Subject: Folding bicycle for commuters

Hello,

We sell to people who ride to the station, take the train and ride on to work. We need a folding bicycle with gears, mudguards, a stand and a front basket. We expect to sell 30,000 a year at a middle price.

Folded, it must be no more than 1.0 m long, so that it fits in a train's luggage bay, and it must not fall open when lifted. One person has to carry it up the stairs, so 16.5 kg is the limit with everything fitted. Folding must need no tools, and no fastening may need more than 120 N of hand force. A single knock or a snagged coat must not open a joint while somebody is riding.

One size has to fit most adults. The top of the saddle should adjust from 780 mm or lower to 1,000 mm or higher, and the handlebar by at least 80 mm. For our hills we want 3.3 m or less travelled per pedal turn in the lowest gear, and at least 5.2 m in the highest.

Design for 1,000 N on the saddle, 1,000 N on one pedal and 500 N on one grip. The basket carries 5 kg, must lift off, and its load must not pull at the steering.

The bicycles live outdoors, in rain and winter road salt. Tyres must be the common 47-406 size, and a normal bicycle workshop should be able to replace the wearing parts.

Our maker is a bicycle frame shop that welds, forges and presses light metal. It has no hydroforming equipment.

Please send us a proposal.

Regards,
Purchasing, commuter bicycles

**Design reasoning**

## What the loads do to a bicycle that folds

The wheelbase is 1,050 mm. The worst load for a joint in the middle is the 1,000 N on a forward pedal with the crank level, 593 mm ahead of the rear axle. The front wheel then carries 1,000 × 593 / 1,050 = 565 N. A joint 535 mm behind the front axle sees 565 × 0.535 = 302 N·m.

## Getting under one metre

| Choice | Sized here | Result |
|---|---|---|
| Rigid frame, front wheel removed | At least 1.19 m from head tube to rear flap | Too long |
| Frame in two loose halves | Each about 0.8 m | Two loads on the stairs; two cables to part |
| Frame hinged in the middle | About 0.85 m | Chosen |
| Main tube: round, 46 × 2 mm | 302 N·m / 2,915 mm³ = 104 MPa | Twice the stress |
| Main tube: oval, 72 × 46 × 2 mm | 302 N·m / 6,120 mm³ = 49 MPa | Chosen |
| Seat stays: round, 19 × 2 mm | 302 N·m / 824 mm³ the pair = 367 MPa | Yields if the stays carry it alone |
| Seat stays: 55 mm deep, tapering to 19 mm | About 47 MPa on the same basis | Chosen |

The hinge lies 535 mm from the front axle and 515 mm from the rear, so the wheels fold side by side. The rear flap is 796 mm behind the hinge, and the folded pedals reach at most about 45 mm ahead of it with the cranks turned nearly upright. The front half swings left, away from the chain, through 166 degrees. There a steel disc on the fork meets a magnet on the rear dropout. The axles end about 207 mm apart, and the handlepost drops between the wheels.

## A joint that closes by hand and stays closed

Two forged plates, 100 mm high, meet face to face. An 8 mm pin runs through five interleaved knuckles on the left, and a cam lever pulls an M6 swing bolt on the right. To resist 302 N·m about the plates' upper edge, 50 mm from the middle, pin and bolt must pull 6.0 kN together, or about 3 kN each. That is 150 MPa in the M6 thread.

The cam has 1.2 mm of eccentricity and rests 9 to 16 degrees past its high point, depending on the lever. Bolt tension therefore holds the handle down. A sprung hook in each latch lever catches a keeper on the tube, so opening takes two actions: press the button, then pull. The handlepost uses the same latch. Its hinge line stands at 45 degrees to the wheel, which turns the bar lengthwise as the post drops.

## Fitting most adults

The seatpost is 33.9 × 2.2 mm. At its insertion mark 364 mm stand clear, and a load over the saddle's rail clamp acts 127 mm behind the seat clamp: 127 N·m / 1,631 mm³, plus direct load, gives about 82 MPa. A rider sitting over the saddle's widest part, 77 mm further back, makes it about 130 MPa. The saddle top runs from 704 to 1,026 mm. The reflector band meets the clamp at the bottom of the travel. That position is for stowing, but nothing stops a short rider from setting off in it. A post 100 mm longer would take the saddle to 1,123 mm, but at the bottom its foot would hang only about 22 mm above the ground and could catch on a kerb. This one's foot stays about 118 mm up.

The handlepost telescopes over 97 mm up to its mark. A flat on the inner tube keeps the bar square to the wheel. The bar is 22.2 × 2.5 mm; 500 N at mid-grip, 207 mm from its clamp, gives 103 N·m / 687 mm³ = 150 MPa.

## Gears, brakes and basket

A 52-tooth chainring drives a seven-speed freewheel of 28 to 14 teeth. With a 504 mm tyre that gives 2.94 to 5.88 m per turn. The rim brakes use standard studs, with 1.1 mm of pad clearance a side.

The basket hangs from a block on the head tube, so it does not turn with the bar. Its shoe drops into a slot and a sprung pin keeps it there.

## Materials and processes at 30,000 a year

| Pieces | Material | Process and what it asks |
|---|---|---|
| Beam, head tube, seat tube, chain stays, outer post | 6061-T6 | Extruded, sawn, notched; bearing and shim seats bored after welding |
| Seat stays | 6061-T4 | Two pressed shells each, with a middle seam, since the shop cannot hydroform; aged with the frame |
| Hinge plates, rear dropouts, levers, collars, cranks, brake arms | 6061-T6 | Forged with draft; holes machined |
| Steerer, fork blades and dropouts | S355 steel | Turned, bent or forged, then welded; we must ask whether the maker welds steel, or buy the fork in |
| Trunnions, barrel nuts | 42CrMo4 | Sawn, drilled, hardened, zinc plated |
| Frame hinge pin | 420 stainless | Turned, hardened, ground |
| Cam seats; safety hooks | Sintered bronze; sintered stainless | One pressing direction |
| Rims | 6061-T6 | Extruded, rolled, butt welded |
| Chainring | C45 steel | Blanked; rim milled thinner |
| Basket; its carrier | 6061-T6 tube; A380 | Bent and welded; die cast |
| Fenders, chain guard; flaps, grips | PP; EPDM | Injection moulded; compression moulded |

Chain stays, seat stays, fork blades and basket tubes get 3 mm vents. The seat stays and the bracket shell drain underneath.

Tyres, hubs, freewheel, chain, derailleur, bottom bracket, headset, pedals, saddle, stand, brake levers, pads and shifter are bought in standard sizes, so any workshop can replace them.

## Building it

1. Weld, age, machine and coat the frame halves; weld and coat the fork.
2. Press the headset cups into the front half, pin the halves together and fit the latch.
3. Fit fork, handlepost and bar.
4. Fit fenders, then wheels, then brakes.
5. Fit stand, bottom bracket, cranks, pedals, derailleur and chain.
6. Fit seat shim, clamp and seatpost, then the folding catch and basket.

## Where it stands against the brief

| Target | Verdict |
|---|---|
| Folded length 1.0 m | Met: about 0.85 m, with the basket lifted off |
| Mass 16.5 kg | Met: 14.7 kg |
| Saddle 780 to 1,000 mm | Met: 704 to 1,026 mm |
| Bar adjustment 80 mm | Met: 97 mm |
| 3.3 m and 5.2 m per turn | Met: 2.94 and 5.88 m |
| 47-406 tyres, standard wearing parts | Tyres met; wearing parts met but for the chainring, the frame hinge pin, and the cam levers with their bronze seats, which are our own and must be held as spares. The handlepost's hinge pin turns in bare aluminium welded to the post, so that hinge needs bushes like the frame's |
| No tools to fold | Met: levers, buttons and the basket's pull knob only |
| Hand force 120 N | To be tested: estimated 100 N at 3.6 kN in a latch bolt; the clamp levers are over a third shorter, and their force has to be worked out |
| No opening by one knock | Not met: the two latches need two actions, but the three clamp levers only one. Each of the three needs a second catch before release |
| Stays folded when lifted | To be tested: only the magnet holds it, and the pull it needs is still to be calculated |
| 1,000 N on saddle | To be tested: post up to about 130 MPa against 240 MPa yield, but above the 97 MPa or so that 6061-T6 bears over very many cycles. Its fatigue life must be worked out, and its wall thickened if that falls short; its head and the weld between them not worked out |
| 1,000 N on pedal | To be tested: beam 49 MPa, but the hinge relies on latch tension, and fatigue in the beam's weld to it is not yet calculated |
| 500 N on grip | To be tested: bar 150 MPa, so its fatigue life needs the same sum as the seatpost's; post hinge and clamps unproved |
| Basket 5 kg, lifts off, clear of steering | Lift-off and mounting met; strength on rough roads to be tested |
| Rain and salt | To be tested in salt spray, above all where steel and bronze sit in aluminium |
| Middle price | Not costed: needs makers' quotes and a price limit from you |

The weak spots are known. The model lacks the second catches on the three clamp levers: their handles are thinner and more curved than the latches', so a smaller hook, and a keeper for each, have to be worked out. The seat, height and bar clamps hold by friction, and their grip is still to be tested. The saddle stops at 704 mm, where its reflector band meets the clamp, and a reflector fitted lower would raise that stop. Two latches and three clamps make folding a sequence to learn, which is the price of full-size adjustment in a short package.

design.py (build123d, millimetres) builds the pieces and their assembly, and ends with product, the parts list, where each made piece names the folder of its shop programs. Its other words: bodies: what moves as one, the first standing still; joins: how the copies of a body hold; joints: a tree, each at 0 in the pose drawn; stops: copies that meet at the end of a range; loops: pins that close a linkage; couples: gears, screws, belts and cables; rolls: how it runs on the floor; springs: their two ends; cables: drawn only; order: each copy with the way it comes from, and how far; show: about six seconds of the product at work; stands: false if it is held, hung or bolted down; along: threaded on before the wire is fixed; seat: steadied by a rider; carries: the load of its use; yearly: how many are made in a year; spec: the ratings, loads, sizes and flows of such a product. Part 1 of 4:

FILE: design.py
"""20-inch folding bicycle with a derailleur drive, V-brakes, fenders and a basket. The front is -x, the drive side +y."""
from collections import namedtuple
from functools import cache
from math import asin, atan2, cos, degrees, hypot, pi, radians, sin, sqrt, tan

from build123d import *


# ---------------------------------------------------------------- sizes
TYRE_R, TYRE_W = 252, 47
FRONT_AXLE, REAR_AXLE, BRACKET = Vector(-630, 0, TYRE_R), Vector(420, 0, TYRE_R), Vector(-3, 0, 288)
HINGE_AT, HEAD_AT = Vector(-95, 0, 510), Vector(-491, 0, 539)
HEAD_LEAN, SEAT_LEAN, POST_LEAN, BASKET_LEAN = 16, 15, 7, 10
DRAFT, LEVER_DRAFT, FINE_DRAFT = 3, 1.5, 1
TIGHT, STRETCH = 0.07, 0.025  # interference of press fits; stretch of rubber sleeves
VENT_D, VENT_AT, DRAIN_D = 3, 15, 5  # tubes that are welded shut breathe and drain through a hole underneath

# Frame
HEAD_D, HEAD_WALL, HEAD_Z, CUP_D, CUP_DEPTH = 50, 4, (5, 110), 44, 12  # ZS44 headset seats
BEAM_H, BEAM_W, BEAM_WALL, BEAM_ON_HEAD = 72, 46, 2, 52.5
GUSSET_L, GUSSET_WALL, GUSSET_ARC, GUSSET_NOSE = 55, 2, 60, 45
GUIDE_W, GUIDE_H, GUIDE_L, GUIDE_WALL = 15, 9, 12, 1.8
BOTTLE_AT, BEAM_GUIDES, STAY_GUIDES = (262, 326), (108, 268), (135, 317)
BLOCK_FACE, BLOCK_W, BLOCK_Z, BLOCK_SCREWS = 34, 26, (34, 78), (45, 67)
SHELL_D, SHELL_WALL, SHELL_W, SHELL_THREAD = 40, 4, 68, (34.8, 1.058)  # BSA 1.37 x 24, drive side left-handed
SEAT_TUBE_D, SEAT_TUBE_WALL, SEAT_TUBE_Z, SEAT_SETBACK = 43, 3.2, (-18, 277), 40
SHIM_D, SHIM_L, SHIM_PLAY = 38.5, 100, 0.1  # the seatpost slides in a slit shim, clear of the welds
SLIT_W, SLIT_L = 3, 65
BRACE_D, BRACE_WALL, BRACE_R, BRACE_RISE, BRACE_ARC = 35, 2, 205, 37, 56
BRACE_TOP, BRACE_TOP_SLOPE, BRACE_COPE, BRACE_COPE_DROP = 207, 7.5, 28, 13.8
CHAIN_STAY_H, CHAIN_STAY_W, CHAIN_STAY_WALL, CHAIN_STAY_Y, CHAIN_STAY_GAP = 26, 16, 3, 18.5, 36
STAY_ROWS = [(0, 0, 0, 55), (80, -15, 13, 50), (170, -42, 21, 43), (281, -90, 27, 31), (382, -147, 34, 23), (469, -216, 40, 19)]
STAY_W, STAY_WALL, STAY_Z, STAY_RIDGE, RACK_BOSS = (26, 19), 2, 517, 3.2, (232, -67)
STAY_DRAIN_ANGLE = 35  # round from the lower seam, so that its weld leaves the drain open
BRIDGE_D, BRIDGE_ANGLES = 14, (141.5, 175)
STAND_PLATE, STAND_AT = (44, 76, 5), 112
REAR_HUB_W, FRONT_HUB_W, AXLE_D = 135, 100, 10  # standard widths over the locknuts
REAR_DROPOUT_T, FORK_DROPOUT_T, SLOT_SLANT, PLUG_L, PLUG_PLAY = 6, 5, 25, 18, 0.5
MAGNET_H, REAR_EYE, FOLD = 14, (11, 19), 165.7  # folded so far, the disc on the fork lies flat on the magnet
HANGER, HANGER_TOOTH = (8, -28), (9, -41, -36.5)  # M10 x 1 derailleur hanger; its stop tooth: face, tip and root

# Hinges: knuckle offset, knuckle radius, pin, and the ends of the knuckles along the pin
Hinge = namedtuple("Hinge", "offset radius pin ends")
FRAME_HINGE = Hinge(38, 8.5, 8, (-37.5, -24, -8, 8, 24, 37.5))
POST_HINGE = Hinge(34, 8.5, 8, (-25, -12, 12, 25))
LEAF_T, LEAF_H, LEAF_W, LEAF_CORNER, KNUCKLE_PLAY, KNUCKLE_ROOT = 13, 100, 58, 22, 0.1, 1
BUSH_D, BUSH_L, ARM_BUSH_L, BUSH_SHAFT = 10, 12, 15, 7.98  # wrapped bushes 8 x 10: housing H7, shaft f7
PIN_GROOVE_D, PIN_GROOVE_W = 6.8, 4  # the set screw's tip stands in a groove of the frame's upright pin
LATCH_Y, LATCH_EAR_W, LATCH_SLOT, HEAD_SLOT = 40, 32, 7.5, 10.4
TRUNNION_D, TRUNNION_Z, TRUNNION_SEAT, TRUNNION_WALL = 12, 8.5, 4.5, 3
CAM_SEAT_R, CAM_SEAT_DEPTH, CAM_SEAT_T, SEAT_LIP, SEAT_SCREW_AT = 11, 0.7, 4, 4.5, (11.5, -8)  # each cam presses in a hollowed bronze seat
CAM_R, CAM_THROW, CAM_PAST, LEVER_W, LEVER_SLOT, LEVER_FORK, BARREL_D = 9.5, 1.2, 12, 16, 6.5, 11, 10
LATCH_HANDLE, CLAMP_HANDLE, BAR_HANDLE = ((0, 0), (62, 7), (112, -11)), ((0, 0), (36, 3.5), (66, -28)), ((0, 0), (30, -2), (53, -42))
LATCH_SHUT, CLAMP_SHUT = (-1.25, 3), (2.85, -3.8, -0.8)  # degrees at which each handle lies on its tube or collar
HOOK_AT, HOOK_T, HOOK_PIN, HOOK_BUTTON, KEEPER_T = (78, 3.8), 5, 3, 9.5, 6  # each latch lever's safety hook
HOOK_SPRING_AT, HOOK_SPRING_D, HOOK_WIRE, HOOK_SPRING_FREE = (-11.5, 0.3), 4.5, 0.5, 11.5

# Clamp collars: bore, outside, height, half width over the ears, and the post inside the lip that rests on the tube's end
LIP_PLAY = 0.4  # the lip closes on the post just after the slit tube does
Collar = namedtuple("Collar", "bore outside height ear lip")
SEATPOST_D, OUTER_D, INNER_D, BAR_D, LIP_H = 33.9, 36, 28, 22.2, 6  # 33.9 seatpost and 22.2 handlebar standards
SLEEVE_D, SLEEVE_L = 25.4, 50
SEAT_COLLAR, POST_COLLAR, BAR_COLLAR = Collar(SEAT_TUBE_D, 51, 20, 10, SEATPOST_D), Collar(OUTER_D, 45, 20, 10, INNER_D), Collar(SLEEVE_D, 36, 36, 10, 0)

# Fork and handlepost
STEERER_D, STEERER_BORE, STAR_NUT_D, STEERER_Z = 32, 23.6, 24, (-38.5, 145)
CROWN_SEAT_D, CROWN_SEAT_Z, STEM_D = 30, (-5, 8), 28.6  # 1 1/8 in threadless steerer
BLADE_D, BLADE_WALL, BLADE_TOP, CROWN_R, RAKE_R, RAKE_ANGLE, BLADE_GAP = 25, 1.5, -19, 45, 200, 28, 34
CATCH_AT, FRONT_EYE, CATCH_D, CATCH_T, CATCH_SPACER = (42, 19.5), (14.5, 19.5), 34, 4, 25
TAB_WASHER_R = 14  # hooked washers keep the front wheel in if its nuts slacken
CROWN_BOLT_Z, BASE_Z, BASE_D, PINCH_X, PINCH_W = -30, (116, 148), 48, 28.5, 22
KNUCKLE_H, KNUCKLE_D, CAP_D, CAP_T = 20, 44, 32, 5
OUTER_L = 222
INNER_FLAT, INNER_WALL, INNER_L, POST_PLAY = 12, 5, 200, 0.1
INNER_INSERTION, SEATPOST_INSERTION = 85, 110  # a row of ticks on each post marks its least insertion
TICKS, TICK_STEP, TICK_L, TICK_R, TICK_DEPTH = 9, 15, 5, 2, 0.2
BAND_D, BAND_Z = 45, (36, 46)
BAR_Z, BAR_WALL, BAR_MIDDLE, BAR_END, BAR_SWEEP = 291, 2.5, 45, 233, 4
GRIP_L, GRIP_END, GRIP_VENT = 112, 3, 3
GRIP_ROWS = [(0, 15, 0), (30, 16, 1), (60, 20, 5), (88, 23.5, 8.5), (104, 20, 5), (112, 15, 0)]  # along, half width, wing
GRIP_HALF_H, GRIP_RIBS = 15, (10, 18, 26, 34, 42)
LEVERS_AT, LEVER_DIP, BELL_AT, SHIFTER_AT = (115, 61), 47, 50, 72  # along the bar's swept ends

# Saddle
SEATPOST_WALL, SEATPOST_Z = 2.2, (-26, 448)
SEAT_HEAD_T, SADDLE_SETBACK, RAIL_D, RAIL_Y, CRADLE = 13, 33, 7, 22, (34, 58, 9)
ROCKER_R, ROCKER_DEPTH, ROCKER_WALL, ROCKER_DISH, ROCKER_SLOT = 30, 3.5, 12.5, 0.6, (20, 9)  # the cradles tilt in the head's hollow
RAIL_GAP, REFLECTOR_Z, BAND_SCREW_X = 2, 424, 27
SADDLE_ROWS = [(-146, 45, 55, 7), (-140, 38, 69, 18), (-120, 36, 83, 25), (-85, 34, 86, 27), (-45, 28, 82, 35), (-8, 16, 83, 57),
               (32, 15, 91, 81), (77, 25, 98, 91), (107, 37, 96, 81), (123, 47, 85, 55), (128, 57, 73, 24)]  # x, bottom, top, half width

# Wheels
RIM_R, RIM_W, BEAD_R, RIM_INNER_R, NIPPLE_SEAT = 210, 24, 203, 191, 193.3  # ETRTO 406
WELL, TAPE_W, TAPE_T = (6.5, 4.5, 1.8), 16, 0.6  # half widths and depth of the well; the tape covers its holes
SPOKES, SPOKE_CROSS, SPOKE_D, SPOKE_L, ELBOW_R, SPOKE_HEAD = 28, 2, 2, 183, 2, (4, 1.5)
SPOKE_THREAD, SPOKE_THREAD_L, SPOKE_HOLE, SPOKE_OFFSET = (2.3, 0.454), 10, 2.6, 2.8  # FG 2.3; the shank lies this far from the flange's middle
FLANGE_R, FLANGE_T, SPOKE_CIRCLE, NIPPLE_THREAD_L = 26, 3, 22, 7
FRONT_FLANGES, REAR_FLANGES, FRONT_VALVE, REAR_VALVE = (-32, 32), (-33, 19), -68, -96
FREEWHEEL_THREAD, FREEWHEEL_Y = (34.9, 1.058), (23.5, 33, 59)  # 1.375 x 24

# Drive
PITCH, CHAIN_LINE, RING_TEETH, TEETH_T, RING_ARMS = 12.7, 46.5, 52, 2, 5  # 1/2 x 3/32 in chain
RING_T, RING_RIM_R = 3, 86  # the plate is thinned to its teeth from the outer side
SPROCKETS, SPROCKET_STEP, IN_GEAR, PULLEY_TEETH = (28, 24, 22, 20, 18, 16, 14), 5, 4, 11
PULLEYS, LINK_AT, LINK_L, LINK_SLANT, LINK_REST, LINK_GAP = ((-40, -66), (-44, -131)), (4, -60), 42, 35, 8, 12
WIRE_STOP, WIRE_ANCHOR, SPOOL_R = (-30, 12, -11), (0, 19, -11), 17  # the gear wire moves 2.9 a click
CRANK_L, CRANK_ANGLE, CRANK_T, CRANK_HUB = 170, 19.5, 17, 20
SPINDLE_L, SQUARE, TAPER, TAPER_L, TAPER_CORNER, TAPER_DRAW = 118, 12.65, 2, 18, 2.5, 3  # JIS square taper
PEDAL_THREAD, PEDAL_TILTS = (14.29, 1.27), (72, -42)  # 9/16 x 20; the left one is left-handed
PEDAL_HINGE_Z = 38
PULLER_THREAD = 22, 1  # M22 x 1 for a crank puller
RING_BORE, RING_SCREW_R, GUARD_SCREW_R, GUARD_SCREW_ANGLE = 23, 20.5, 91, 22
RING_SHANK, RING_SCREW_L, RING_HOLE, RING_SEAT = (8, 10), 21, 8.3, 8.1  # fitted screws carry the ring's torque in shear
GUARD_R, GUARD_T, GUARD_GAP = (96, 116), 2.5, 6

# Brakes
PIVOT_Y, PIVOT_L, STUD_COLLAR, STUD_THREAD, STUD_DEPTH = 42, 16, 6, (10, 1.25), 8  # standard 8 x 16 studs, 84 apart
ARM_T, ARM_TIP_T, ARM_TIP, GROOVE_Y, GROOVE, SOCKET = 14, 9, (2, 112), 4.7, (1.8, 0.8), (5.2, 6)  # for a 1.6 wire and a 5 guide pipe
PAD_Z, PAD_SEAT, PAD_SLOT, PAD_WASHER, PAD_GAP = 30, (-4.5, 8.5), (16, 7), 4, 1.1
FRONT_BRAKE_AT, REAR_BRAKE_AT, REAR_BRAKE_LEAN, REAR_BOSS_TOE = (-38, -139.5), (-94.5, 150), 55, 6
BOSS_FACE, BOSS_H = PIVOT_L / 2 + STUD_COLLAR, 18
Boss = namedtuple("Boss", "width length notch notch_at")  # the stud stands at its inner end, and its tube lies in the notch
FRONT_BOSS, REAR_BOSS = Boss(30, 18, BLADE_D, ((FRONT_HUB_W + FORK_DROPOUT_T) / 2 - PIVOT_Y, -FRONT_BRAKE_AT[0] - BOSS_FACE)), Boss(35, 21, 22, (18.1, 26.5))
SPRING_D, SPRING_R, SPRING_Z, SPRING_PEG, SPRING_TIP, SPRING_PRELOAD = 2.2, 7.6, (12.7, 9.5), (11.5, 0.7), (2, 62), 24

# Fenders
FENDER_R, FENDER_HALF, FENDER_DEPTH, FENDER_WALL = 276, 29, 17, 2
FRONT_ARC, REAR_ARC, STAY_ANGLES = (-1, 94), (32, 178), (15.5, 44.5)
FLAP_WALL, FLAP_LAP, FLAP, NOSE = 2.5, 4, (120, 30), (400, 4)  # tails: radius, angle
WIRE_D, WIRE_Y, WIRE_HOOK, CLIP_L, CLIP_R = 3.5, 34, 4.4, 12, 263
TAB_W, TAB_T, TAB_ANGLE = 14, 1.5, 55

# Basket
BASKET_AT, ROD_D, ROD_WALL = Vector(-699, 0, 776), 10, 1.5
BASKET_HALF, BASKET_DEPTH, BASKET_SLANT, RAIL_DEPTH, RIB_AT = (119, 195), 142, 8, 70, (62, 125)
BADGE, ADAPTER_SCREWS = (80, 48, 2), ((122, -42), (122, -78))
SHOE, SHOE_Z, SHOE_RAMP, PLUNGER_Z, ADAPTER_Z = (20, 32, 4), (-70, 3), 60, -60, (-87, -34)
CARRIER_W, CARRIER_WALL, CARRIER_STOCK = 36, 6, 0.5
CARRIER_FOOT = CARRIER_WALL - CARRIER_STOCK

# ---------------------------------------------------------------- helpers
BASE = (Align.CENTER, Align.CENTER, Align.MIN)
TOP = (Align.CENTER, Align.CENTER, Align.MAX)
SIDES = (-1, 1)
X, Y, Z = Vector(1, 0, 0), Vector(0, 1, 0), Vector(0, 0, 1)
COARSE, DRILL_POINT = {3: 0.5, 4: 0.7, 5: 0.8, 6: 1, 8: 1.25, 10: 1.5}, 0.3
Drill = namedtuple("Drill", "at along d depth kind pitch", defaults=("plain", None))  # kind: plain (through), blind, flat, saw, ream, tap, left tap or blind tap
Bent = namedtuple("Bent", "points radii")


def polar(r, angle):
    return Vector(r * cos(radians(angle)), r * sin(radians(angle)))


def upright(x, z, y=0):
    return Vector(x, y, z)


def at(frame, *point):
    return (frame * Pos(*point)).position


def way(frame, *direction):
    return (at(frame, *direction) - frame.position).normalized()


def facing(origin, z, x=None):
    return Plane(origin, x_dir=x, z_dir=z).location


def fillets(points, radii):
    """Start, middle and end of the arc at each inner corner."""
    for a, p, b, r in zip(points, points[1:], points[2:], radii):
        u, v = (a - p).normalized(), (b - p).normalized()
        half = radians(u.get_angle(v)) / 2
        yield p + u * r / tan(half), p + (u + v).normalized() * (r / sin(half) - r), p + v * r / tan(half)


def route(points, radii):
    edges, last = [], points[0]
    for start, middle, end in [*fillets(points, radii), (points[-1],) * 3]:
        if (start - last).length > 1e-4:
            edges.append(Edge.make_line(last, start))
        if (end - start).length > 1e-4:
            edges.append(Edge.make_three_point_arc(start, middle, end))
        last = end
    return Wire(edges)


def outline(*corners):
    """A face from corners (x, y) or (x, y, radius)."""
    points, radii = [Vector(*c[:2]) for c in corners], [c[2] if len(c) > 2 else 0 for c in corners]
    start = next(fillets([points[-1], *points[:2]], radii))[0]
    return Face(route([start, *points[radii[0] == 0:], start], radii[radii[0] == 0:]))


def mirrored(*corners):
    """A face from the corners of its right half."""
    return outline(*corners, *((-c[0], *c[1:]) for c in corners[::-1] if c[0]))


def bent_stock(bent, d, wall=0):
    with BuildPart() as stock:
        with BuildSketch(Plane(bent.points[0], z_dir=bent.points[1] - bent.points[0])):
            Circle(d / 2)
            if wall:
                Circle(d / 2 - wall, mode=Mode.SUBTRACT)
        sweep(path=route(*bent))
    return stock.part


def turned(*corners):
    with BuildPart() as part:
        with BuildSketch(Plane.XZ):
            add(outline(*corners))
        revolve(axis=Axis.Z)
    return part.part


def ring(outside, bore, z0, z1):
    return turned((bore / 2, z0), (outside / 2, z0), (outside / 2, z1), (bore / 2, z1))


def pin(start, along, d, length):
    return Solid.make_cylinder(d / 2, length, Plane(Vector(start), z_dir=along))


def slab(x, y, z):
    return Solid.make_box(x[1] - x[0], y[1] - y[0], z[1] - z[0], Plane((x[0], y[0], z[0])))


def drill(*holes):
    cores = [pin(h.at, h.along, h.d - COARSE[h.d], h.depth + 2 * COARSE[h.d]) for h in holes if h.kind == "blind tap"]
    tips = [Solid.make_cone(h.d / 2, 0, DRILL_POINT * h.d, Plane(Vector(h.at), z_dir=h.along).offset(h.depth)) for h in holes if h.kind == "blind"]
    add([pin(h.at, h.along, h.d, h.depth) for h in holes] + cores + tips, mode=Mode.SUBTRACT)


def cut(*boxes):
    add([slab(*box) for box in boxes], mode=Mode.SUBTRACT)


def pocket(box, axis, cutter):
    """A box with the round corners that a cutter along that axis leaves."""
    room = slab(*box)
    return room.fillet(cutter / 2, room.edges().filter_by(axis))


def stock(section, z0, z1, mitres=(0, 0)):
    """A length of a section along z, its ends mitred about y."""
    with BuildPart() as part:
        with BuildSketch(Plane.XY.offset(z0 - 60)):
            add(section)
        extrude(amount=z1 - z0 + 120)
        for z, mitre, keep in zip((z0, z1), mitres, (Keep.TOP, Keep.BOTTOM)):
            split(bisect_by=Plane((0, 0, z), z_dir=Z - X * tan(radians(mitre))), keep=keep)
    return part.part


def tube_section(d, wall=0, depth=None):
    with BuildSketch() as section:
        for inset, mode in ((0, Mode.ADD), (wall, Mode.SUBTRACT))[:1 + bool(wall)]:
            if depth:
                SlotOverall(depth - 2 * inset, d - 2 * inset, mode=mode)
            else:
                Circle(d / 2 - inset, mode=mode)
    return section.sketch


def blended(*faces, radius=3):
    """Their union, with its inside corners rounded."""
    with BuildSketch() as section:
        add(faces)
        corners = [v for face in faces for v in face.vertices()]
        fillet([v for v in section.vertices() if all((Vector(v) - Vector(c)).length > 0.01 for c in corners)], radius)
    return section.sketch


def drafted(section, height, draft=DRAFT):
    """A forging that is parted in its middle plane."""
    with BuildPart() as part:
        with BuildSketch():
            add(section)
        extrude(amount=height / 2, taper=draft)
        mirror(about=Plane.XY)
    return part.part


def machined(blank, holes=(), boxes=(), rooms=()):
    with BuildPart() as part:
        add(blank)
        if boxes:
            cut(*boxes)
        if rooms:
            add(rooms, mode=Mode.SUBTRACT)
        if holes:
            drill(*holes)
    return part.part


def plate(section, thickness, holes=()):
    with BuildPart() as part:
        with BuildSketch():
            add(section)
        extrude(amount=thickness)
        if holes:
            drill(*holes)
    return part.part


# ---------------------------------------------------------------- places
HEAD = Pos(HEAD_AT) * Rot(0, HEAD_LEAN, 0)
SEAT = Pos(BRACKET) * Rot(0, SEAT_LEAN, 0) * Pos(SEAT_SETBACK, 0, 0)
SHELL = facing(BRACKET, Y, X)
REAR_LEAF, FRONT_LEAF = facing(HINGE_AT, X, -Z), facing(HINGE_AT, -X, Z)
KNUCKLE = HEAD * Pos(0, 0, BASE_Z[1]) * Rot(0, 0, 45)
POST_BASE = KNUCKLE * Rot(0, 180, 0)
POST = HEAD * Pos(0, 0, BASE_Z[1] + KNUCKLE_H) * Rot(0, POST_LEAN - HEAD_LEAN, 0)
BAR_AT = at(POST, 0, 0, BAR_Z)
BASKET = Pos(BASKET_AT) * Rot(0, BASKET_LEAN, 0)

BEAM_RUN = HINGE_AT - X * LEAF_T - at(HEAD, 0, 0, BEAM_ON_HEAD)
BEAM_SLOPE = BEAM_RUN.get_angle(X)
BEAM = facing(at(HEAD, 0, 0, BEAM_ON_HEAD), BEAM_RUN, BEAM_RUN.cross(Y))

DROPOUT_Y = (REAR_HUB_W + REAR_DROPOUT_T) / 2
CHAIN_STAY_WAY = (REAR_AXLE - BRACKET).normalized()
CHAIN_STAY_RUN = [REAR_AXLE - CHAIN_STAY_WAY * CHAIN_STAY_GAP - BRACKET + Y * s * (DROPOUT_Y - CHAIN_STAY_Y) for s in SIDES]
CHAIN_STAY_TOE = CHAIN_STAY_RUN[1].get_angle(CHAIN_STAY_WAY)
CHAIN_STAYS = [facing(BRACKET + Y * s * CHAIN_STAY_Y, run, CHAIN_STAY_WAY.cross(Y) * s) for s, run in zip(SIDES, CHAIN_STAY_RUN)]
UNDER_STAYS = facing(BRACKET, CHAIN_STAY_WAY.cross(Y), CHAIN_STAY_WAY)
STAND_MOUNT = UNDER_STAYS * Pos(STAND_AT, 0, -CHAIN_STAY_H / 2 - STAND_PLATE[2])

STAY_Y = STAY_W[0] / 2
STAY_TOE = degrees(asin((DROPOUT_Y - STAY_Y) / STAY_ROWS[-1][0]))
STAY_X = HINGE_AT.X + LEAF_T + STAY_RIDGE - STAY_Y * tan(radians(STAY_TOE))
STAYS = [Pos(STAY_X, s * STAY_Y, STAY_Z) * Rot(0, 0, s * STAY_TOE) * Rot(90, 0, 0) for s in SIDES]
STAY_TAPER = degrees(atan2((STAY_W[0] - STAY_W[1]) / 2, STAY_ROWS[-1][0]))


def radial(axle, angle, r=0):
    """z points out from the axle, x along the tyre."""
    return Pos(axle) * Rot(0, 90 - angle, 0) * Pos(0, 0, r)


def wheel_place(axle, valve):
    return facing(axle, Y, way(radial(axle, valve), 0, 0, 1))


FRONT_WHEEL, REAR_WHEEL = wheel_place(FRONT_AXLE, FRONT_VALVE), wheel_place(REAR_AXLE, REAR_VALVE)

# ---------------------------------------------------------------- front half of the frame
def make_head_tube():
    with BuildPart() as tube:
        add(ring(HEAD_D, HEAD_D - 2 * HEAD_WALL, *HEAD_Z))
        drill(Drill(Z * HEAD_Z[0], Z, CUP_D, CUP_DEPTH), Drill(Z * HEAD_Z[1], -Z, CUP_D, CUP_DEPTH))
    return tube.part


BEAM_SECTION = tube_section(BEAM_W, BEAM_WALL, BEAM_H)

BEAM_ENDS = (4, BEAM_RUN.length, (0, -BEAM_SLOPE))
HEAD_IN_BEAM = BEAM.inverse() * HEAD

BEAM_HOLES = [Drill(at(HEAD_IN_BEAM, 0, 0, 10), way(HEAD_IN_BEAM, 0, 0, 1), HEAD_D, 86, "saw"),
              *[Drill((BEAM_H / 2, 0, z), -X, 7, 6) for z in BOTTLE_AT]]


def make_beam():
    return machined(stock(BEAM_SECTION, *BEAM_ENDS), BEAM_HOLES)


def gusset_section():
    with BuildSketch() as section:
        with Locations((-(BEAM_H - BEAM_W) / 2, 0)):
            add(tube_section(BEAM_W + 2 * GUSSET_WALL, GUSSET_WALL))
            add(outline((0, 0), *[tuple(polar(BEAM_H, 180 + s * GUSSET_ARC))[:2] for s in SIDES]), mode=Mode.INTERSECT)
    return section.sketch


GUSSET_ENDS = (BEAM_RUN.length - GUSSET_L - BEAM_H / 2, BEAM_RUN.length, (-GUSSET_NOSE, -BEAM_SLOPE))


def make_gusset():
    return stock(gusset_section(), *GUSSET_ENDS)


GUIDE_SECTION = tube_section(GUIDE_H, GUIDE_WALL, GUIDE_W)


def make_cable_guide():
    return stock(GUIDE_SECTION, -GUIDE_L / 2, GUIDE_L / 2)


def block_section():
    with BuildSketch() as section:
        add(outline((-BLOCK_FACE, -BLOCK_W / 2, 2), (-15, -BLOCK_W / 2), (-15, BLOCK_W / 2), (-BLOCK_FACE, BLOCK_W / 2, 2)))
        Circle(HEAD_D / 2, mode=Mode.SUBTRACT)
    return section.sketch


BLOCK_HOLES = [Drill((-BLOCK_FACE, 0, z), X, 6, 10, "tap") for z in BLOCK_SCREWS]


def make_basket_block():
    return machined(stock(block_section(), *BLOCK_Z), BLOCK_HOLES)


# ---------------------------------------------------------------- hinges and latches
# A leaf has its mating face on z = 0, its knuckles along x at -y and its latch ear at +y. The fixed leaf carries the pin and the trunnion.
def ear(tip, half):
    return outline((0, -half), (tip, -half, 3), (tip, half, 3), (0, half))


def leaf_forging(hinge, fixed, *body):
    half, boss = hinge.ends[-1] if fixed else hinge.ends[-2] + 2, TRUNNION_D / 2 + TRUNNION_WALL
    with BuildPart() as forging:
        with BuildSketch():  # the knuckles' web rises to the leaf's full thickness
            add(mirrored((half - 1, -hinge.offset), (half - 1, -5)))
        extrude(amount=LEAF_T, taper=DRAFT)
        split(bisect_by=Plane((0, -hinge.offset, hinge.radius - 0.5), z_dir=(0, -0.7, 1)), keep=Keep.BOTTOM)
        with BuildSketch():
            add(blended(*body, mirrored((LATCH_EAR_W / 2, 14), (LATCH_EAR_W / 2, LATCH_Y + (boss + 1 if fixed else 6.5), 3))))
        extrude(amount=LEAF_T, taper=DRAFT)
        if fixed:
            with BuildSketch(Plane((0, LATCH_Y, LEAF_T))):
                RectangleRounded(LATCH_EAR_W - 2, 2 * boss, 3)
            extrude(amount=TRUNNION_Z + boss - LEAF_T, taper=7)
        with Locations(facing((0, -hinge.offset, 0), X)):
            add(turned((0, -half), (hinge.radius, 0.6 - half, 1.5), (hinge.radius, half - 0.6, 1.5), (0, half)))
    return forging.part


def knuckle_gaps(hinge, fixed):
    ends, play = hinge.ends, 0 if fixed else KNUCKLE_PLAY
    return [((a - play, b + play), (-hinge.offset - hinge.radius - KNUCKLE_ROOT, hinge.radius + KNUCKLE_ROOT + 0.2 - hinge.offset), (-hinge.radius, LEAF_T))
            for a, b in list(zip(ends, ends[1:]))[fixed::2]]


def latch_slot(fixed):
    half, room = (HEAD_SLOT / 2, 12.5) if fixed else (LATCH_SLOT / 2, 3.4)
    return (-half, half), (LATCH_Y - room, LATCH_Y + 10), (0, 18)


SEAT_SCREWS = [Vector(s * SEAT_SCREW_AT[0], SEAT_SCREW_AT[1]) for s in SIDES]


def pin_hole(hinge, fixed, bore):
    half = hinge.ends[-1] if fixed else hinge.ends[-2] + 2
    return Drill((-half, -hinge.offset, 0), X, bore, 2 * half, "ream")


def latch_holes(fixed):
    if fixed:
        return [Drill((-LATCH_EAR_W / 2, LATCH_Y, TRUNNION_Z), X, TRUNNION_D + 0.2, LATCH_EAR_W)]
    return [Drill(p + Y * LATCH_Y + Z * LEAF_T, -Z, 3, 8, "blind tap") for p in SEAT_SCREWS]


def leaf(blank, hinge, fixed, holes, *boxes):
    return machined(blank, holes, [latch_slot(fixed), *boxes], [pocket(gap, Axis.Z, 2 * KNUCKLE_ROOT) for gap in knuckle_gaps(hinge, fixed)])


LEAF_BODY = mirrored((LEAF_H / 2, -LEAF_W / 2, LEAF_CORNER), (LEAF_H / 2, LEAF_W / 2, LEAF_CORNER))
PIN_SCREW_HOLE = Drill((0, -FRAME_HINGE.offset - FRAME_HINGE.radius, 0), Y, 4, FRAME_HINGE.radius - 3, "tap")
REAR_LEAF_HOLES = [pin_hole(FRAME_HINGE, True, FRAME_HINGE.pin), PIN_SCREW_HOLE, *latch_holes(True)]
FRONT_LEAF_HOLES = [pin_hole(FRAME_HINGE, False, BUSH_D), *latch_holes(False)]


def rear_leaf_forging():
    with BuildPart() as forging:
        add(leaf_forging(FRAME_HINGE, True, LEAF_BODY))
        with BuildSketch(Plane.YZ.offset(HINGE_AT.Z - STAY_Z)):  # a ridge that the splayed stays meet squarely
            add(mirrored((STAY_RIDGE / tan(radians(STAY_TOE)), LEAF_T), (0, LEAF_T + STAY_RIDGE)))
        extrude(amount=STAY_ROWS[0][3] / 2 - 0.8, both=True)
    return forging.part


def front_leaf_forging():
    return leaf_forging(FRAME_HINGE, False, LEAF_BODY)


def make_rear_leaf():
    return leaf(rear_leaf_forging(), FRAME_HINGE, True, REAR_LEAF_HOLES)


def make_front_leaf():
    return leaf(front_leaf_forging(), FRAME_HINGE, False, FRONT_LEAF_HOLES)


def make_frame_pin():
    groove = ring(BUSH_D, PIN_GROOVE_D, -PIN_GROOVE_W / 2, PIN_GROOVE_W / 2)
    return machined(ring(BUSH_SHAFT, 0, FRAME_HINGE.ends[0], FRAME_HINGE.ends[-1]), rooms=[groove])


BASE_H = BASE_Z[1] - BASE_Z[0]
BASE_SLIT = (STEM_D / 2 - 1, PINCH_X + 8), (-SLIT_W / 2, SLIT_W / 2), (0, BASE_H)
BASE_BORE = Drill((0, 0, 0), Z, STEM_D + 0.05, BASE_H)
PINCH_SEAT, CAP_ROOM = Drill((PINCH_X, PINCH_W / 2, LEAF_T / 2), -Y, 11, 1, "flat"), Drill((0, 0, 0), Z, CAP_D + 1, 9, "flat")
BASE_HOLES = [pin_hole(POST_HINGE, True, POST_HINGE.pin - 0.03), *latch_holes(True), Drill((PINCH_X, PINCH_W / 2, LEAF_T / 2), -Y, 6.6, PINCH_W / 2),
              Drill((PINCH_X, 0, LEAF_T / 2), -Y, 6, PINCH_W / 2, "tap")]
KNUCKLE_HOLES = [pin_hole(POST_HINGE, False, POST_HINGE.pin + 0.03), *latch_holes(False)]


def post_base_forging():
    with BuildPart() as base:
        add(leaf_forging(POST_HINGE, True, tube_section(BASE_D), ear(PINCH_X + 7.5, PINCH_W / 2)))
        add(turned((0, 1), (BASE_D / 2 - 0.6, 1), (BASE_D / 2 - 2, BASE_H, 1.5), (0, BASE_H)))
    return base.part


def post_knuckle_forging():
    with BuildPart() as knuckle:
        add(leaf_forging(POST_HINGE, False, tube_section(BASE_D)))
        add(turned((0, LEAF_T), (KNUCKLE_D / 2, LEAF_T), (KNUCKLE_D / 2 - 1.5, KNUCKLE_H, 1.5), (0, KNUCKLE_H)))
    return knuckle.part


def make_post_base():
    return leaf(post_base_forging(), POST_HINGE, True, [BASE_BORE, PINCH_SEAT, *BASE_HOLES], BASE_SLIT)


def make_post_knuckle():
    return leaf(post_knuckle_forging(), POST_HINGE, False, [CAP_ROOM, *KNUCKLE_HOLES])


# A cam lever turns about z on a barrel nut. Shut, its high point has just passed its seat, whose hollow keeps it from twisting.
# Turning the screw sets the squeeze, and a set screw in the nut's end locks it.
LEVER_GAP = (-CAM_R - 2, LEVER_FORK), (-CAM_R - 2, CAM_R + 2), (-LEVER_SLOT / 2, LEVER_SLOT / 2)
LEVER_HOLES = [Drill(-Z * LEVER_W / 2, Z, BARREL_D + 0.2, LEVER_W)]


def cam_reach(shut):
    return CAM_R + CAM_THROW * cos(radians(CAM_PAST - shut)) + CAM_SEAT_T - CAM_SEAT_DEPTH


def cam_seat(section, holes):
    """The hollow follows the cam's round and the draft of its two cheeks."""
    half = LATCH_EAR_W / 2
    end = CAM_SEAT_R - half * tan(radians(LEVER_DRAFT))
    hollow = facing(Z * (CAM_SEAT_T + CAM_SEAT_R - CAM_SEAT_DEPTH), X, Z) * turned((0, -half), (end, -half), (CAM_SEAT_R, 0), (end, half), (0, half))
    return machined(plate(section, CAM_SEAT_T), holes, rooms=[hollow])


@cache
def make_latch_seat():
    (_, half), (inner, _), _ = latch_slot(False)
    edge = LATCH_EAR_W / 2 - 1
    section = mirrored((edge, -12, 3), (edge, SEAT_LIP, 2), (half, SEAT_LIP, 1), (half, inner - LATCH_Y, 1))
    return cam_seat(section, [Drill(p, Z, 3.4, CAM_SEAT_T) for p in SEAT_SCREWS])


@cache
def make_cam_washer():
    return cam_seat(mirrored((LEVER_W / 2, -6.5, 3), (LEVER_W / 2, 6.5, 3)), [Drill((0, 0, 0), Z, 6.4, CAM_SEAT_T)])


def lever_forging(handle, thickness, presses):
    with BuildSketch() as profile:
        with BuildLine():
            ThreePointArc(*handle)
        SlotArc(profile.consolidate_edges(), thickness)
        with Locations(polar(CAM_THROW, presses - CAM_PAST)):
            Circle(CAM_R)
        fillet([v for v in profile.vertices() if 0 < v.X < CAM_R + 2], 4)
    return drafted(profile.sketch, LEVER_W, LEVER_DRAFT)


def latch_lever_forging():
    return lever_forging(LATCH_HANDLE, 9, 180)


def clamp_lever_forging(handle):
    return lever_forging(handle, 7, 270)


# A sprung hook in each latch lever clicks under a keeper on the tube. The lever opens only while the hook's button is pressed.
HOOK = Pos(*HOOK_AT)
HOOK_CUTTER, HOOK_FLOOR = 5, 3.5
HOOK_ROOMS = [((HOOK_AT[0] + u0, HOOK_AT[0] + u1), (HOOK_AT[1] + v0, HOOK_AT[1] + v1), (-HOOK_T / 2 - 0.2, HOOK_T / 2 + 0.2))
              for u0, u1, v0, v1 in ((-23, 0, HOOK_FLOOR, 9), (-7, 9.5, -8, 6.8))]  # for the button, and the window
HOOK_SPRING_HOLE = Drill(at(HOOK, HOOK_SPRING_AT[0], HOOK_FLOOR, 0), -Y, HOOK_SPRING_D + 0.5, HOOK_FLOOR - HOOK_SPRING_AT[1], "flat")
HOOK_PIN_HOLE = Drill((*HOOK_AT, -LEVER_W / 2), Z, HOOK_PIN - 0.03, LEVER_W, "ream")
HOOK_SPRING_L = HOOK_BUTTON - HOOK_SPRING_AT[1]


@cache
def make_latch_lever():
    return machined(latch_lever_forging(), [*LEVER_HOLES, HOOK_PIN_HOLE, HOOK_SPRING_HOLE], [LEVER_GAP], [pocket(box, Axis.Y, HOOK_CUTTER) for box in HOOK_ROOMS])


@cache
def make_safety_hook():
    tooth = [(0.8, -5, 1), (0.8, -11, 0.3), (-2, -11, 0.3), (-2, -12, 1), (2.5, -17.8, 1), (5.3, -17.8, 1.5)]
    heel = [(5.3, 3.25, 0.5), (13, 0.55, 0.5), (13, 3.5, 1.5), (3, 8, 10)]
    button = [(-5, 13, 6), (-17, 13, 2), (-17, HOOK_BUTTON, 0.5), (-5.5, HOOK_BUTTON, 2), (-4, 3, 10), (-4, -3.5, 3)]
    return plate(outline(*tooth, *heel, *button), HOOK_T, [Drill((0, 0, 0), Z, HOOK_PIN + 0.1, HOOK_T)])


def keeper_section():
    return outline((-17, -29, 1), (-2.6, -29, 1), (-2.6, -10, 0.5), (0.5, -10, 0.3), (0.5, -6, 2), (-11, -6, 4))


def keeper_holes(post):
    tube, d = (POST * Pos(0, 0, 50), OUTER_D) if post else (BEAM * Pos((BEAM_W - BEAM_H) / 2, 0, BEAM_RUN.length - 110), BEAM_W)
    tube = KEEPERS[post].inverse() * tube
    return [Drill(tube.position, way(tube, Z), d, 50, "saw")]


def make_keeper(post):
    return plate(keeper_section(), KEEPER_T, keeper_holes(post))


@cache
def make_clamp_lever(handle):
    return machined(clamp_lever_forging(handle), LEVER_HOLES, [LEVER_GAP])


BARREL_HOLES = [Drill(-X * BARREL_D / 2, X, 6, BARREL_D, "tap"), Drill(Z * LEVER_W / 2, -Z, 4, 6, "tap")]
TRUNNION_HOLES = [Drill(X * TRUNNION_D / 2, -X, 10.5, TRUNNION_D / 2 - TRUNNION_SEAT, "flat"), Drill(X * TRUNNION_D / 2, -X, 6.2, TRUNNION_D)]


@cache
def make_barrel_nut():
    return machined(stock(tube_section(BARREL_D), -LEVER_W / 2, LEVER_W / 2), BARREL_HOLES)


def trunnion_bar():
    return stock(tube_section(TRUNNION_D), -LATCH_EAR_W / 2, LATCH_EAR_W / 2)


def make_trunnion():
    return machined(trunnion_bar(), TRUNNION_HOLES)


def collar_bolt(collar):
    return collar.outside / 2 + 6


def collar_forging(collar):
    return drafted(blended(tube_section(collar.outside), ear(collar_bolt(collar) + 7, collar.ear), radius=2), collar.height, FINE_DRAFT)


def collar_slit(collar):
    return ((collar.lip or collar.bore) / 2 - 1, collar_bolt(collar) + 7), (-SLIT_W / 2, SLIT_W / 2), (-collar.height / 2, collar.height / 2)


def collar_bores(collar):
    bottom = -Z * collar.height / 2
    lip = [Drill(bottom, Z, collar.lip + LIP_PLAY, collar.height)] if collar.lip else []
    return [Drill(bottom, Z, collar.bore + 0.05, collar.height - LIP_H * len(lip)), *lip]


def collar_holes(collar):
    return [Drill((collar_bolt(collar), collar.ear, 0), -Y, 6.4, 2 * collar.ear)]


def make_collar(collar):
    return machined(collar_forging(collar), collar_bores(collar) + collar_holes(collar), [collar_slit(collar)])


# ---------------------------------------------------------------- rear half of the frame
SHELL_HOLES = [Drill(Z * s * SHELL_W / 2, -Z * s, SHELL_THREAD[0], SHELL_W / 2, "left tap" if s > 0 else "tap", SHELL_THREAD[1]) for s in SIDES]
SHELL_DRAINS = [Drill(Y * s * SHELL_D / 2, -Y * s, DRAIN_D, SHELL_WALL + 1) for s in SIDES]  # rain that enters the brace runs out past the cartridge


def make_shell():
    return machined(stock(tube_section(SHELL_D, SHELL_WALL), -SHELL_W / 2, SHELL_W / 2), SHELL_DRAINS + SHELL_HOLES)


SEAT_TUBE_HOLES = [Drill((-SEAT_SETBACK, -SEAT_TUBE_D / 2, 0), Y, SHELL_D, SEAT_TUBE_D, "saw")]
SHIM_SEAT = Drill(Z * SEAT_TUBE_Z[1], -Z, SHIM_D, SHIM_L)


def slit_tube(blank, top, side):
    with BuildPart() as tube:
        add(blank)
        with BuildSketch(Plane((0, 0, top), x_dir=Z, z_dir=side)):
            SlotOverall(2 * SLIT_L, SLIT_W)
        extrude(amount=30, mode=Mode.SUBTRACT)
    return tube.part


def make_seat_tube():
    return machined(slit_tube(stock(tube_section(SEAT_TUBE_D, SEAT_TUBE_WALL), *SEAT_TUBE_Z), SEAT_TUBE_Z[1], X), [*SEAT_TUBE_HOLES, SHIM_SEAT])


SHIM_BORE = SEATPOST_D + SHIM_PLAY


def make_seat_shim():
    return machined(ring(SHIM_D, SHIM_BORE, -SHIM_L, 0), boxes=[((0, SHIM_D), (-SLIT_W / 2, SLIT_W / 2), (-SHIM_L, 0))])


BRACE_KNEE = Y * (BRACE_RISE + BRACE_R * tan(radians(BRACE_ARC / 2)))
BRACE = Bent([Y * 8, BRACE_KNEE, BRACE_KNEE + polar(BRACE_KNEE.Y - BRACE_RISE + 10, 90 + BRACE_ARC)], [BRACE_R])
BRACE_CORNER = Vector(HINGE_AT.X + LEAF_T - BRACKET.X, BRACE_TOP)
BRACE_PLACE = Pos(BRACKET) * Rot(90, 0, 0)
BRACE_COPES = [BRACE_PLACE.inverse() * stay * Pos(0, -BRACE_COPE_DROP, 0) * Rot(0, 0, -BRACE_TOP_SLOPE) for stay in STAYS]
BRACE_HOLES = [Drill(-Z * BRACE_D / 2, Z, SHELL_D, BRACE_D, "saw"), *[Drill(at(cope, -8, 0, 0), way(cope, X), BRACE_COPE, 55, "saw") for cope in BRACE_COPES]]


def make_brace():
    with BuildPart() as brace:
        add(bent_stock(BRACE, BRACE_D, BRACE_WALL))
        split(bisect_by=Plane(BRACE_CORNER, z_dir=X))
        split(bisect_by=Plane(BRACE_CORNER, z_dir=polar(1, -90 - BRACE_TOP_SLOPE)))
        drill(*BRACE_HOLES)
    return brace.part


CHAIN_STAY_SECTION = tube_section(CHAIN_STAY_W, CHAIN_STAY_WALL, CHAIN_STAY_H)
CHAIN_STAY_ENDS = (10, CHAIN_STAY_RUN[1].length, (0, 0))


def chain_stay_holes(k):
    """Notches for the shell and the seat tube, and a vent."""
    shell, tube = (CHAIN_STAYS[k].inverse() * place for place in (SHELL, SEAT))
    return [Drill(at(shell, 0, 0, SIDES[k] * 5), way(shell, 0, 0, SIDES[k]), SHELL_D, 30, "saw"), Drill(at(tube, 0, 0, -15), way(tube, Z), SEAT_TUBE_D, 45, "saw"),
            Drill((-SIDES[k] * CHAIN_STAY_H / 2, 0, CHAIN_STAY_ENDS[1] - VENT_AT), X * SIDES[k], VENT_D, CHAIN_STAY_WALL + 1)]


def make_chain_stay(k):
    return machined(stock(CHAIN_STAY_SECTION, *CHAIN_STAY_ENDS), chain_stay_holes(k))


def stay_width(run):
    return STAY_W[0] + (STAY_W[1] - STAY_W[0]) * run / STAY_ROWS[-1][0]


@cache
def stay_body(inset=0):
    """The seat stay lies along x with its seam on z = 0. With an inset: the room inside it."""
    with BuildPart() as body:
        for k, (run, drop, slope, depth) in enumerate(STAY_ROWS):
            past = 0.5 * bool(inset) * ((k == len(STAY_ROWS) - 1) - (k == 0))
            with BuildSketch(Plane((run, drop, 0), x_dir=Z, z_dir=polar(1, -slope)).offset(past)):
                RectangleRounded(stay_width(run) - 2 * inset, depth - 2 * inset, 0.44 * stay_width(run) - inset)
        loft()
    return body.part


def stay_holes(side):
    """A hole for a rivet nut, and a drain underneath, just above the dropout."""
    run, drop, slope, depth = STAY_ROWS[-1]
    out = (polar(1, -90 - slope) + Z * side * tan(radians(STAY_DRAIN_ANGLE))).normalized()
    drain = Vector(run, drop) - polar(VENT_AT, -slope) + out * depth / 2
    return [Drill((*RACK_BOSS, side * STAY_W[0] / 2), -Z * side, 7, STAY_W[0] / 2), Drill(drain, -out, VENT_D, 2 * STAY_WALL)]


@cache
def make_stay_shell(side):
    with BuildPart() as shell:
        add(stay_body())
        add(stay_body(STAY_WALL), mode=Mode.SUBTRACT)
        split(bisect_by=Plane.XY, keep=Keep.TOP if side > 0 else Keep.BOTTOM)
        drill(*stay_holes(side))
    return shell.part


def bridge_place(angle):
    centre = radial(REAR_AXLE, angle, FENDER_R + BRIDGE_D / 2).position
    return facing(centre, Y, X if angle == BRIDGE_ANGLES[0] else CHAIN_STAY_WAY)

def bridge_ends(angle):
    """Each bridge is mitred to the inner faces of its stays."""
    centre = bridge_place(angle).position
    if angle == BRIDGE_ANGLES[0]:
        toe, face = STAY_TOE + STAY_TAPER, at(STAYS[1], 0, 0, STAY_W[0] / 2)
        half = face.Y + (centre.X - face.X) * tan(radians(toe))
    else:
        toe = CHAIN_STAY_TOE
        half = CHAIN_STAY_Y + (centre - BRACKET).dot(CHAIN_STAY_WAY) * tan(radians(toe)) - CHAIN_STAY_W / 2 / cos(radians(toe))
    return -half, half, (-toe, toe)


def bridge_holes(angle):
    out = way(bridge_place(angle).inverse() * radial(REAR_AXLE, angle), 0, 0, 1)
    return [Drill(-out * BRIDGE_D / 2, out, 5, BRIDGE_D, "tap")]


def make_bridge(angle):
    return machined(stock(tube_section(BRIDGE_D), *bridge_ends(angle)), bridge_holes(angle))


def make_stand_plate():
    with BuildPart() as part:
        with BuildSketch():
            RectangleRounded(*STAND_PLATE[:2], 6)
            Circle(5.5, mode=Mode.SUBTRACT)
        extrude(amount=STAND_PLATE[2])
    return part.part


def plug(mouth, angle, thickness, width, depth):
    """A dropout swells from its plate to fill the mouth of a tube of this bore."""
    full = (depth - 0.05, width - PLUG_PLAY)
    with BuildPart() as part:
        for along, size in ((-PLUG_L, (depth / 2, thickness - 1)), (-1, full), (1, full), (6, (depth - width + 3, 2))):
            with BuildSketch(Plane(mouth + polar(along, angle), x_dir=polar(1, angle + 90), z_dir=polar(1, angle))):
                SlotOverall(*size)
        loft(ruled=True)
    return part.part


def shoulders(mouth, angle, half):
    """The corners on which a tube ends, anticlockwise."""
    return [tuple(mouth + Vector(-0.25, s * half).rotate(Axis.Z, angle))[:2] for s in SIDES]


def dropout_forging(corners, slot, thickness, *plugs):
    with BuildSketch() as section:
        add(outline(*corners))
        with Locations(polar(25, slot)):
            SlotCenterToCenter(50, AXLE_D + 0.3, rotation=slot, mode=Mode.SUBTRACT)
    with BuildPart() as dropout:
        add(drafted(section.sketch, thickness, 5))
        add([plug(mouth, angle, thickness, *bore) for mouth, angle, bore in plugs])
    return dropout.part


def rear_dropout_forging(hanger):
    end, slope, (face, tip, root) = at(STAYS[1], *STAY_ROWS[-1][:2], 0) - REAR_AXLE, 180 - CHAIN_STAY_WAY.get_angle(X), HANGER_TOOTH
    upper, lower = (Vector(end.X, end.Z), 180 - STAY_ROWS[-1][2]), (polar(CHAIN_STAY_GAP, slope), slope)
    foot = [(-1, -14), (-1, tip, 7), (face, tip, 1), (face, root, 1), (18, root, 7)] if hanger else [(18, -14, 10)]
    with BuildPart() as dropout:
        if not hanger:  # a slanted pad for the magnet
            with Locations(MAGNET_PAD.position - Z * MAGNET_PAD.position.Z):
                Cone(8, 6.5, 10, align=BASE)
            split(bisect_by=Plane(MAGNET_PAD), keep=Keep.BOTTOM)
        add(dropout_forging([*foot, (21, 26, 16), *shoulders(*upper, 10), (-26, 27, 6), *shoulders(*lower, 13.5), (-20, -14, 10)], -90 - SLOT_SLANT, REAR_DROPOUT_T,
                            (*upper, [STAY_W[1] - 2 * STAY_WALL] * 2), (*lower, [size - 2 * CHAIN_STAY_WALL for size in (CHAIN_STAY_W, CHAIN_STAY_H)])))
    return dropout.part


def rear_dropout_holes(hanger):
    z = -REAR_DROPOUT_T / 2
    extra = Drill((*HANGER, z), Z, 10, REAR_DROPOUT_T, "tap", 1) if hanger else Drill(MAGNET_PAD.position, way(MAGNET_PAD, -Z), 5, 10, "tap")
    return [Drill((*REAR_EYE, z), Z, 5, REAR_DROPOUT_T, "tap"), extra]


def make_rear_dropout(hanger):
    return machined(rear_dropout_forging(hanger), rear_dropout_holes(hanger))


# ---------------------------------------------------------------- fork, handlepost and seatpost
STEERER_HOLES = [Drill((-STEERER_D / 2, 0, CROWN_BOLT_Z), X, 6.2, STEERER_D), Drill(Z * STEERER_Z[1], -Z, STAR_NUT_D, 28, "ream")]


def make_steerer():
    (z0, z1), (s0, s1) = STEERER_Z, CROWN_SEAT_Z
    return machined(turned((STEERER_BORE / 2, z0), (STEERER_D / 2, z0), (STEERER_D / 2, s0), (CROWN_SEAT_D / 2, s0), (CROWN_SEAT_D / 2, s1),
                           (STEM_D / 2, s1 + 2), (STEM_D / 2, z1), (STEERER_BORE / 2, z1)), STEERER_HOLES)


BLADE_Y = (FRONT_HUB_W + FORK_DROPOUT_T) / 2
AXLE_IN_HEAD = at(HEAD.inverse(), FRONT_AXLE)
BLADE_WAY = upright(*tuple(polar(1, 90 - RAKE_ANGLE))[:2])


def blade(side):
    y, tip = Y * side * BLADE_Y, AXLE_IN_HEAD + BLADE_WAY * BLADE_GAP
    knee = AXLE_IN_HEAD - BLADE_WAY * AXLE_IN_HEAD.X / BLADE_WAY.X
    return Bent([Vector(0, side * 4, BLADE_TOP), Z * BLADE_TOP + y, knee + y, tip + y], [CROWN_R, RAKE_R])


def blade_holes(side):
    """A vent, and a notch for the steerer."""
    under = Y.cross(BLADE_WAY)
    vent = blade(side).points[-1] + BLADE_WAY * VENT_AT + under * BLADE_D / 2
    return [Drill(vent, -under, VENT_D, BLADE_WALL + 1), Drill(Z * (BLADE_TOP + 18), -Z, STEERER_D, 36, "saw")]


def make_blade(side):
    return machined(bent_stock(blade(side), BLADE_D, BLADE_WALL), blade_holes(side))


FORK_DROPOUT_HOLES = [*[Drill((u, -v, -FORK_DROPOUT_T / 2), Z, 5, FORK_DROPOUT_T, "tap") for u, v in (FRONT_EYE, CATCH_AT)],
                      Drill(polar(TAB_WASHER_R, 45) - Z * FORK_DROPOUT_T / 2, Z, 5, FORK_DROPOUT_T)]


def fork_dropout_forging():
    r, gap = BLADE_D / 2, BLADE_GAP
    corners = [(gap, r + 0.3), (8, 17, 30), (-8, 14, 10), (-18, -4, 10), (8, -27, 8), (53, -27, 6), (53, -r - 0.1, 5), (gap - 1, -r - 0.1, 1)]
    return dropout_forging(corners, 180 + RAKE_ANGLE, FORK_DROPOUT_T, (X * gap, 0, [BLADE_D - 2 * BLADE_WALL] * 2))


@cache
def make_fork_dropout():
    return machined(fork_dropout_forging(), FORK_DROPOUT_HOLES)


@cache
def make_tab_washer():
    with BuildPart() as washer:
        add([ring(20, 10.5, 0, 2), slab((8, TAB_WASHER_R + 1), (-2, 2), (0, 2)), slab((TAB_WASHER_R - 1, TAB_WASHER_R + 1), (-2, 2), (-4, 0))])
    return washer.part


CATCH_HOLE, CATCH_SINK = 5.5, 11.2


def make_catch_disc():
    return turned((CATCH_HOLE / 2, 0), (CATCH_D / 2, 0), (CATCH_D / 2, CATCH_T), (CATCH_SINK / 2, CATCH_T), (CATCH_HOLE / 2, CATCH_T - (CATCH_SINK - CATCH_HOLE) / 2))


def make_top_cap():
    return ring(CAP_D, 6.6, 0, CAP_T)


def keyed_section(inset, allowance=0):
    """The inner post's round, with the flat that keeps the bar square to the wheel."""
    with BuildSketch() as section:
        Circle(INNER_D / 2 - inset + allowance)
        split(bisect_by=Plane.YZ.offset(INNER_FLAT - inset), keep=Keep.BOTTOM)
    return section.sketch


OUTER_SECTION, INNER_SECTION = tube_section(OUTER_D) - keyed_section(-POST_PLAY), keyed_section(0) - keyed_section(INNER_WALL)
OUTER_ENDS, INNER_ENDS = (0, OUTER_L, (POST_LEAN - HEAD_LEAN, 0)), (BAR_Z - INNER_L, BAR_Z - 10, (0, 0))
INNER_HOLES = [Drill((0, -INNER_D / 2, BAR_Z), Y, BAR_COLLAR.outside, INNER_D, "saw")]


def make_outer_post():
    return slit_tube(stock(OUTER_SECTION, *OUTER_ENDS), OUTER_L, -Y)


def tick_starts(d, z):
    """Round the front of a post: the centre of each tick's lower end."""
    return [polar(d / 2 + TICK_R - TICK_DEPTH, 180 + (k - TICKS // 2) * TICK_STEP) + Z * z for k in range(TICKS)]


def ticks(starts):
    tick = turned((0, -TICK_R), (TICK_R, -TICK_R, TICK_R), (TICK_R, TICK_L + TICK_R, TICK_R), (0, TICK_L + TICK_R))
    return [Pos(start) * tick for start in starts]


INNER_TICKS, SEATPOST_TICKS = tick_starts(INNER_D, INNER_ENDS[0] + INNER_INSERTION), tick_starts(SEATPOST_D, SEATPOST_Z[0] + SEATPOST_INSERTION)


def make_inner_post():
    return machined(stock(INNER_SECTION, *INNER_ENDS), INNER_HOLES, rooms=ticks(INNER_TICKS))


def make_post_band():
    half, bore, outside = (BAND_Z[1] - BAND_Z[0]) / 2, OUTER_D * (1 - STRETCH) / 2, BAND_D / 2 - 0.5
    lower = [(bore, -3), (bore + 0.5, -half), (outside - 0.5, -half, 1.5), (outside, -1.5)]
    return turned(*lower, *[(r, -z, *edge) for r, z, *edge in lower[::-1]])


BAR_SECTION, SEATPOST_ENDS = tube_section(BAR_D, BAR_WALL), (*SEATPOST_Z, (0, SEAT_LEAN))
BAR_WAYS = [polar(1, s * (90 - BAR_SWEEP)) for s in SIDES]
HANDLEBAR = Bent([-Y * BAR_MIDDLE + BAR_WAYS[0] * BAR_END, -Y * BAR_MIDDLE, Y * BAR_MIDDLE, Y * BAR_MIDDLE + BAR_WAYS[1] * BAR_END], [400, 400])


def make_handlebar():
    return bent_stock(HANDLEBAR, BAR_D, BAR_WALL)


SLEEVE_BORE = BAR_D + 0.1


def make_bar_sleeve():
    """It springs open to pass the bar's bend."""
    ends = -SLEEVE_L / 2, SLEEVE_L / 2
    return machined(ring(SLEEVE_D, SLEEVE_BORE, *ends), boxes=[((0, SLEEVE_D), (-SLIT_W / 2, SLIT_W / 2), ends)])


GRIP_BORE = Drill((0, 0, 0), Y, BAR_D * (1 - STRETCH), GRIP_L - GRIP_END)
GRIP_HOLES = [GRIP_BORE, Drill((0, 0, 0), Y, GRIP_VENT, GRIP_L)]
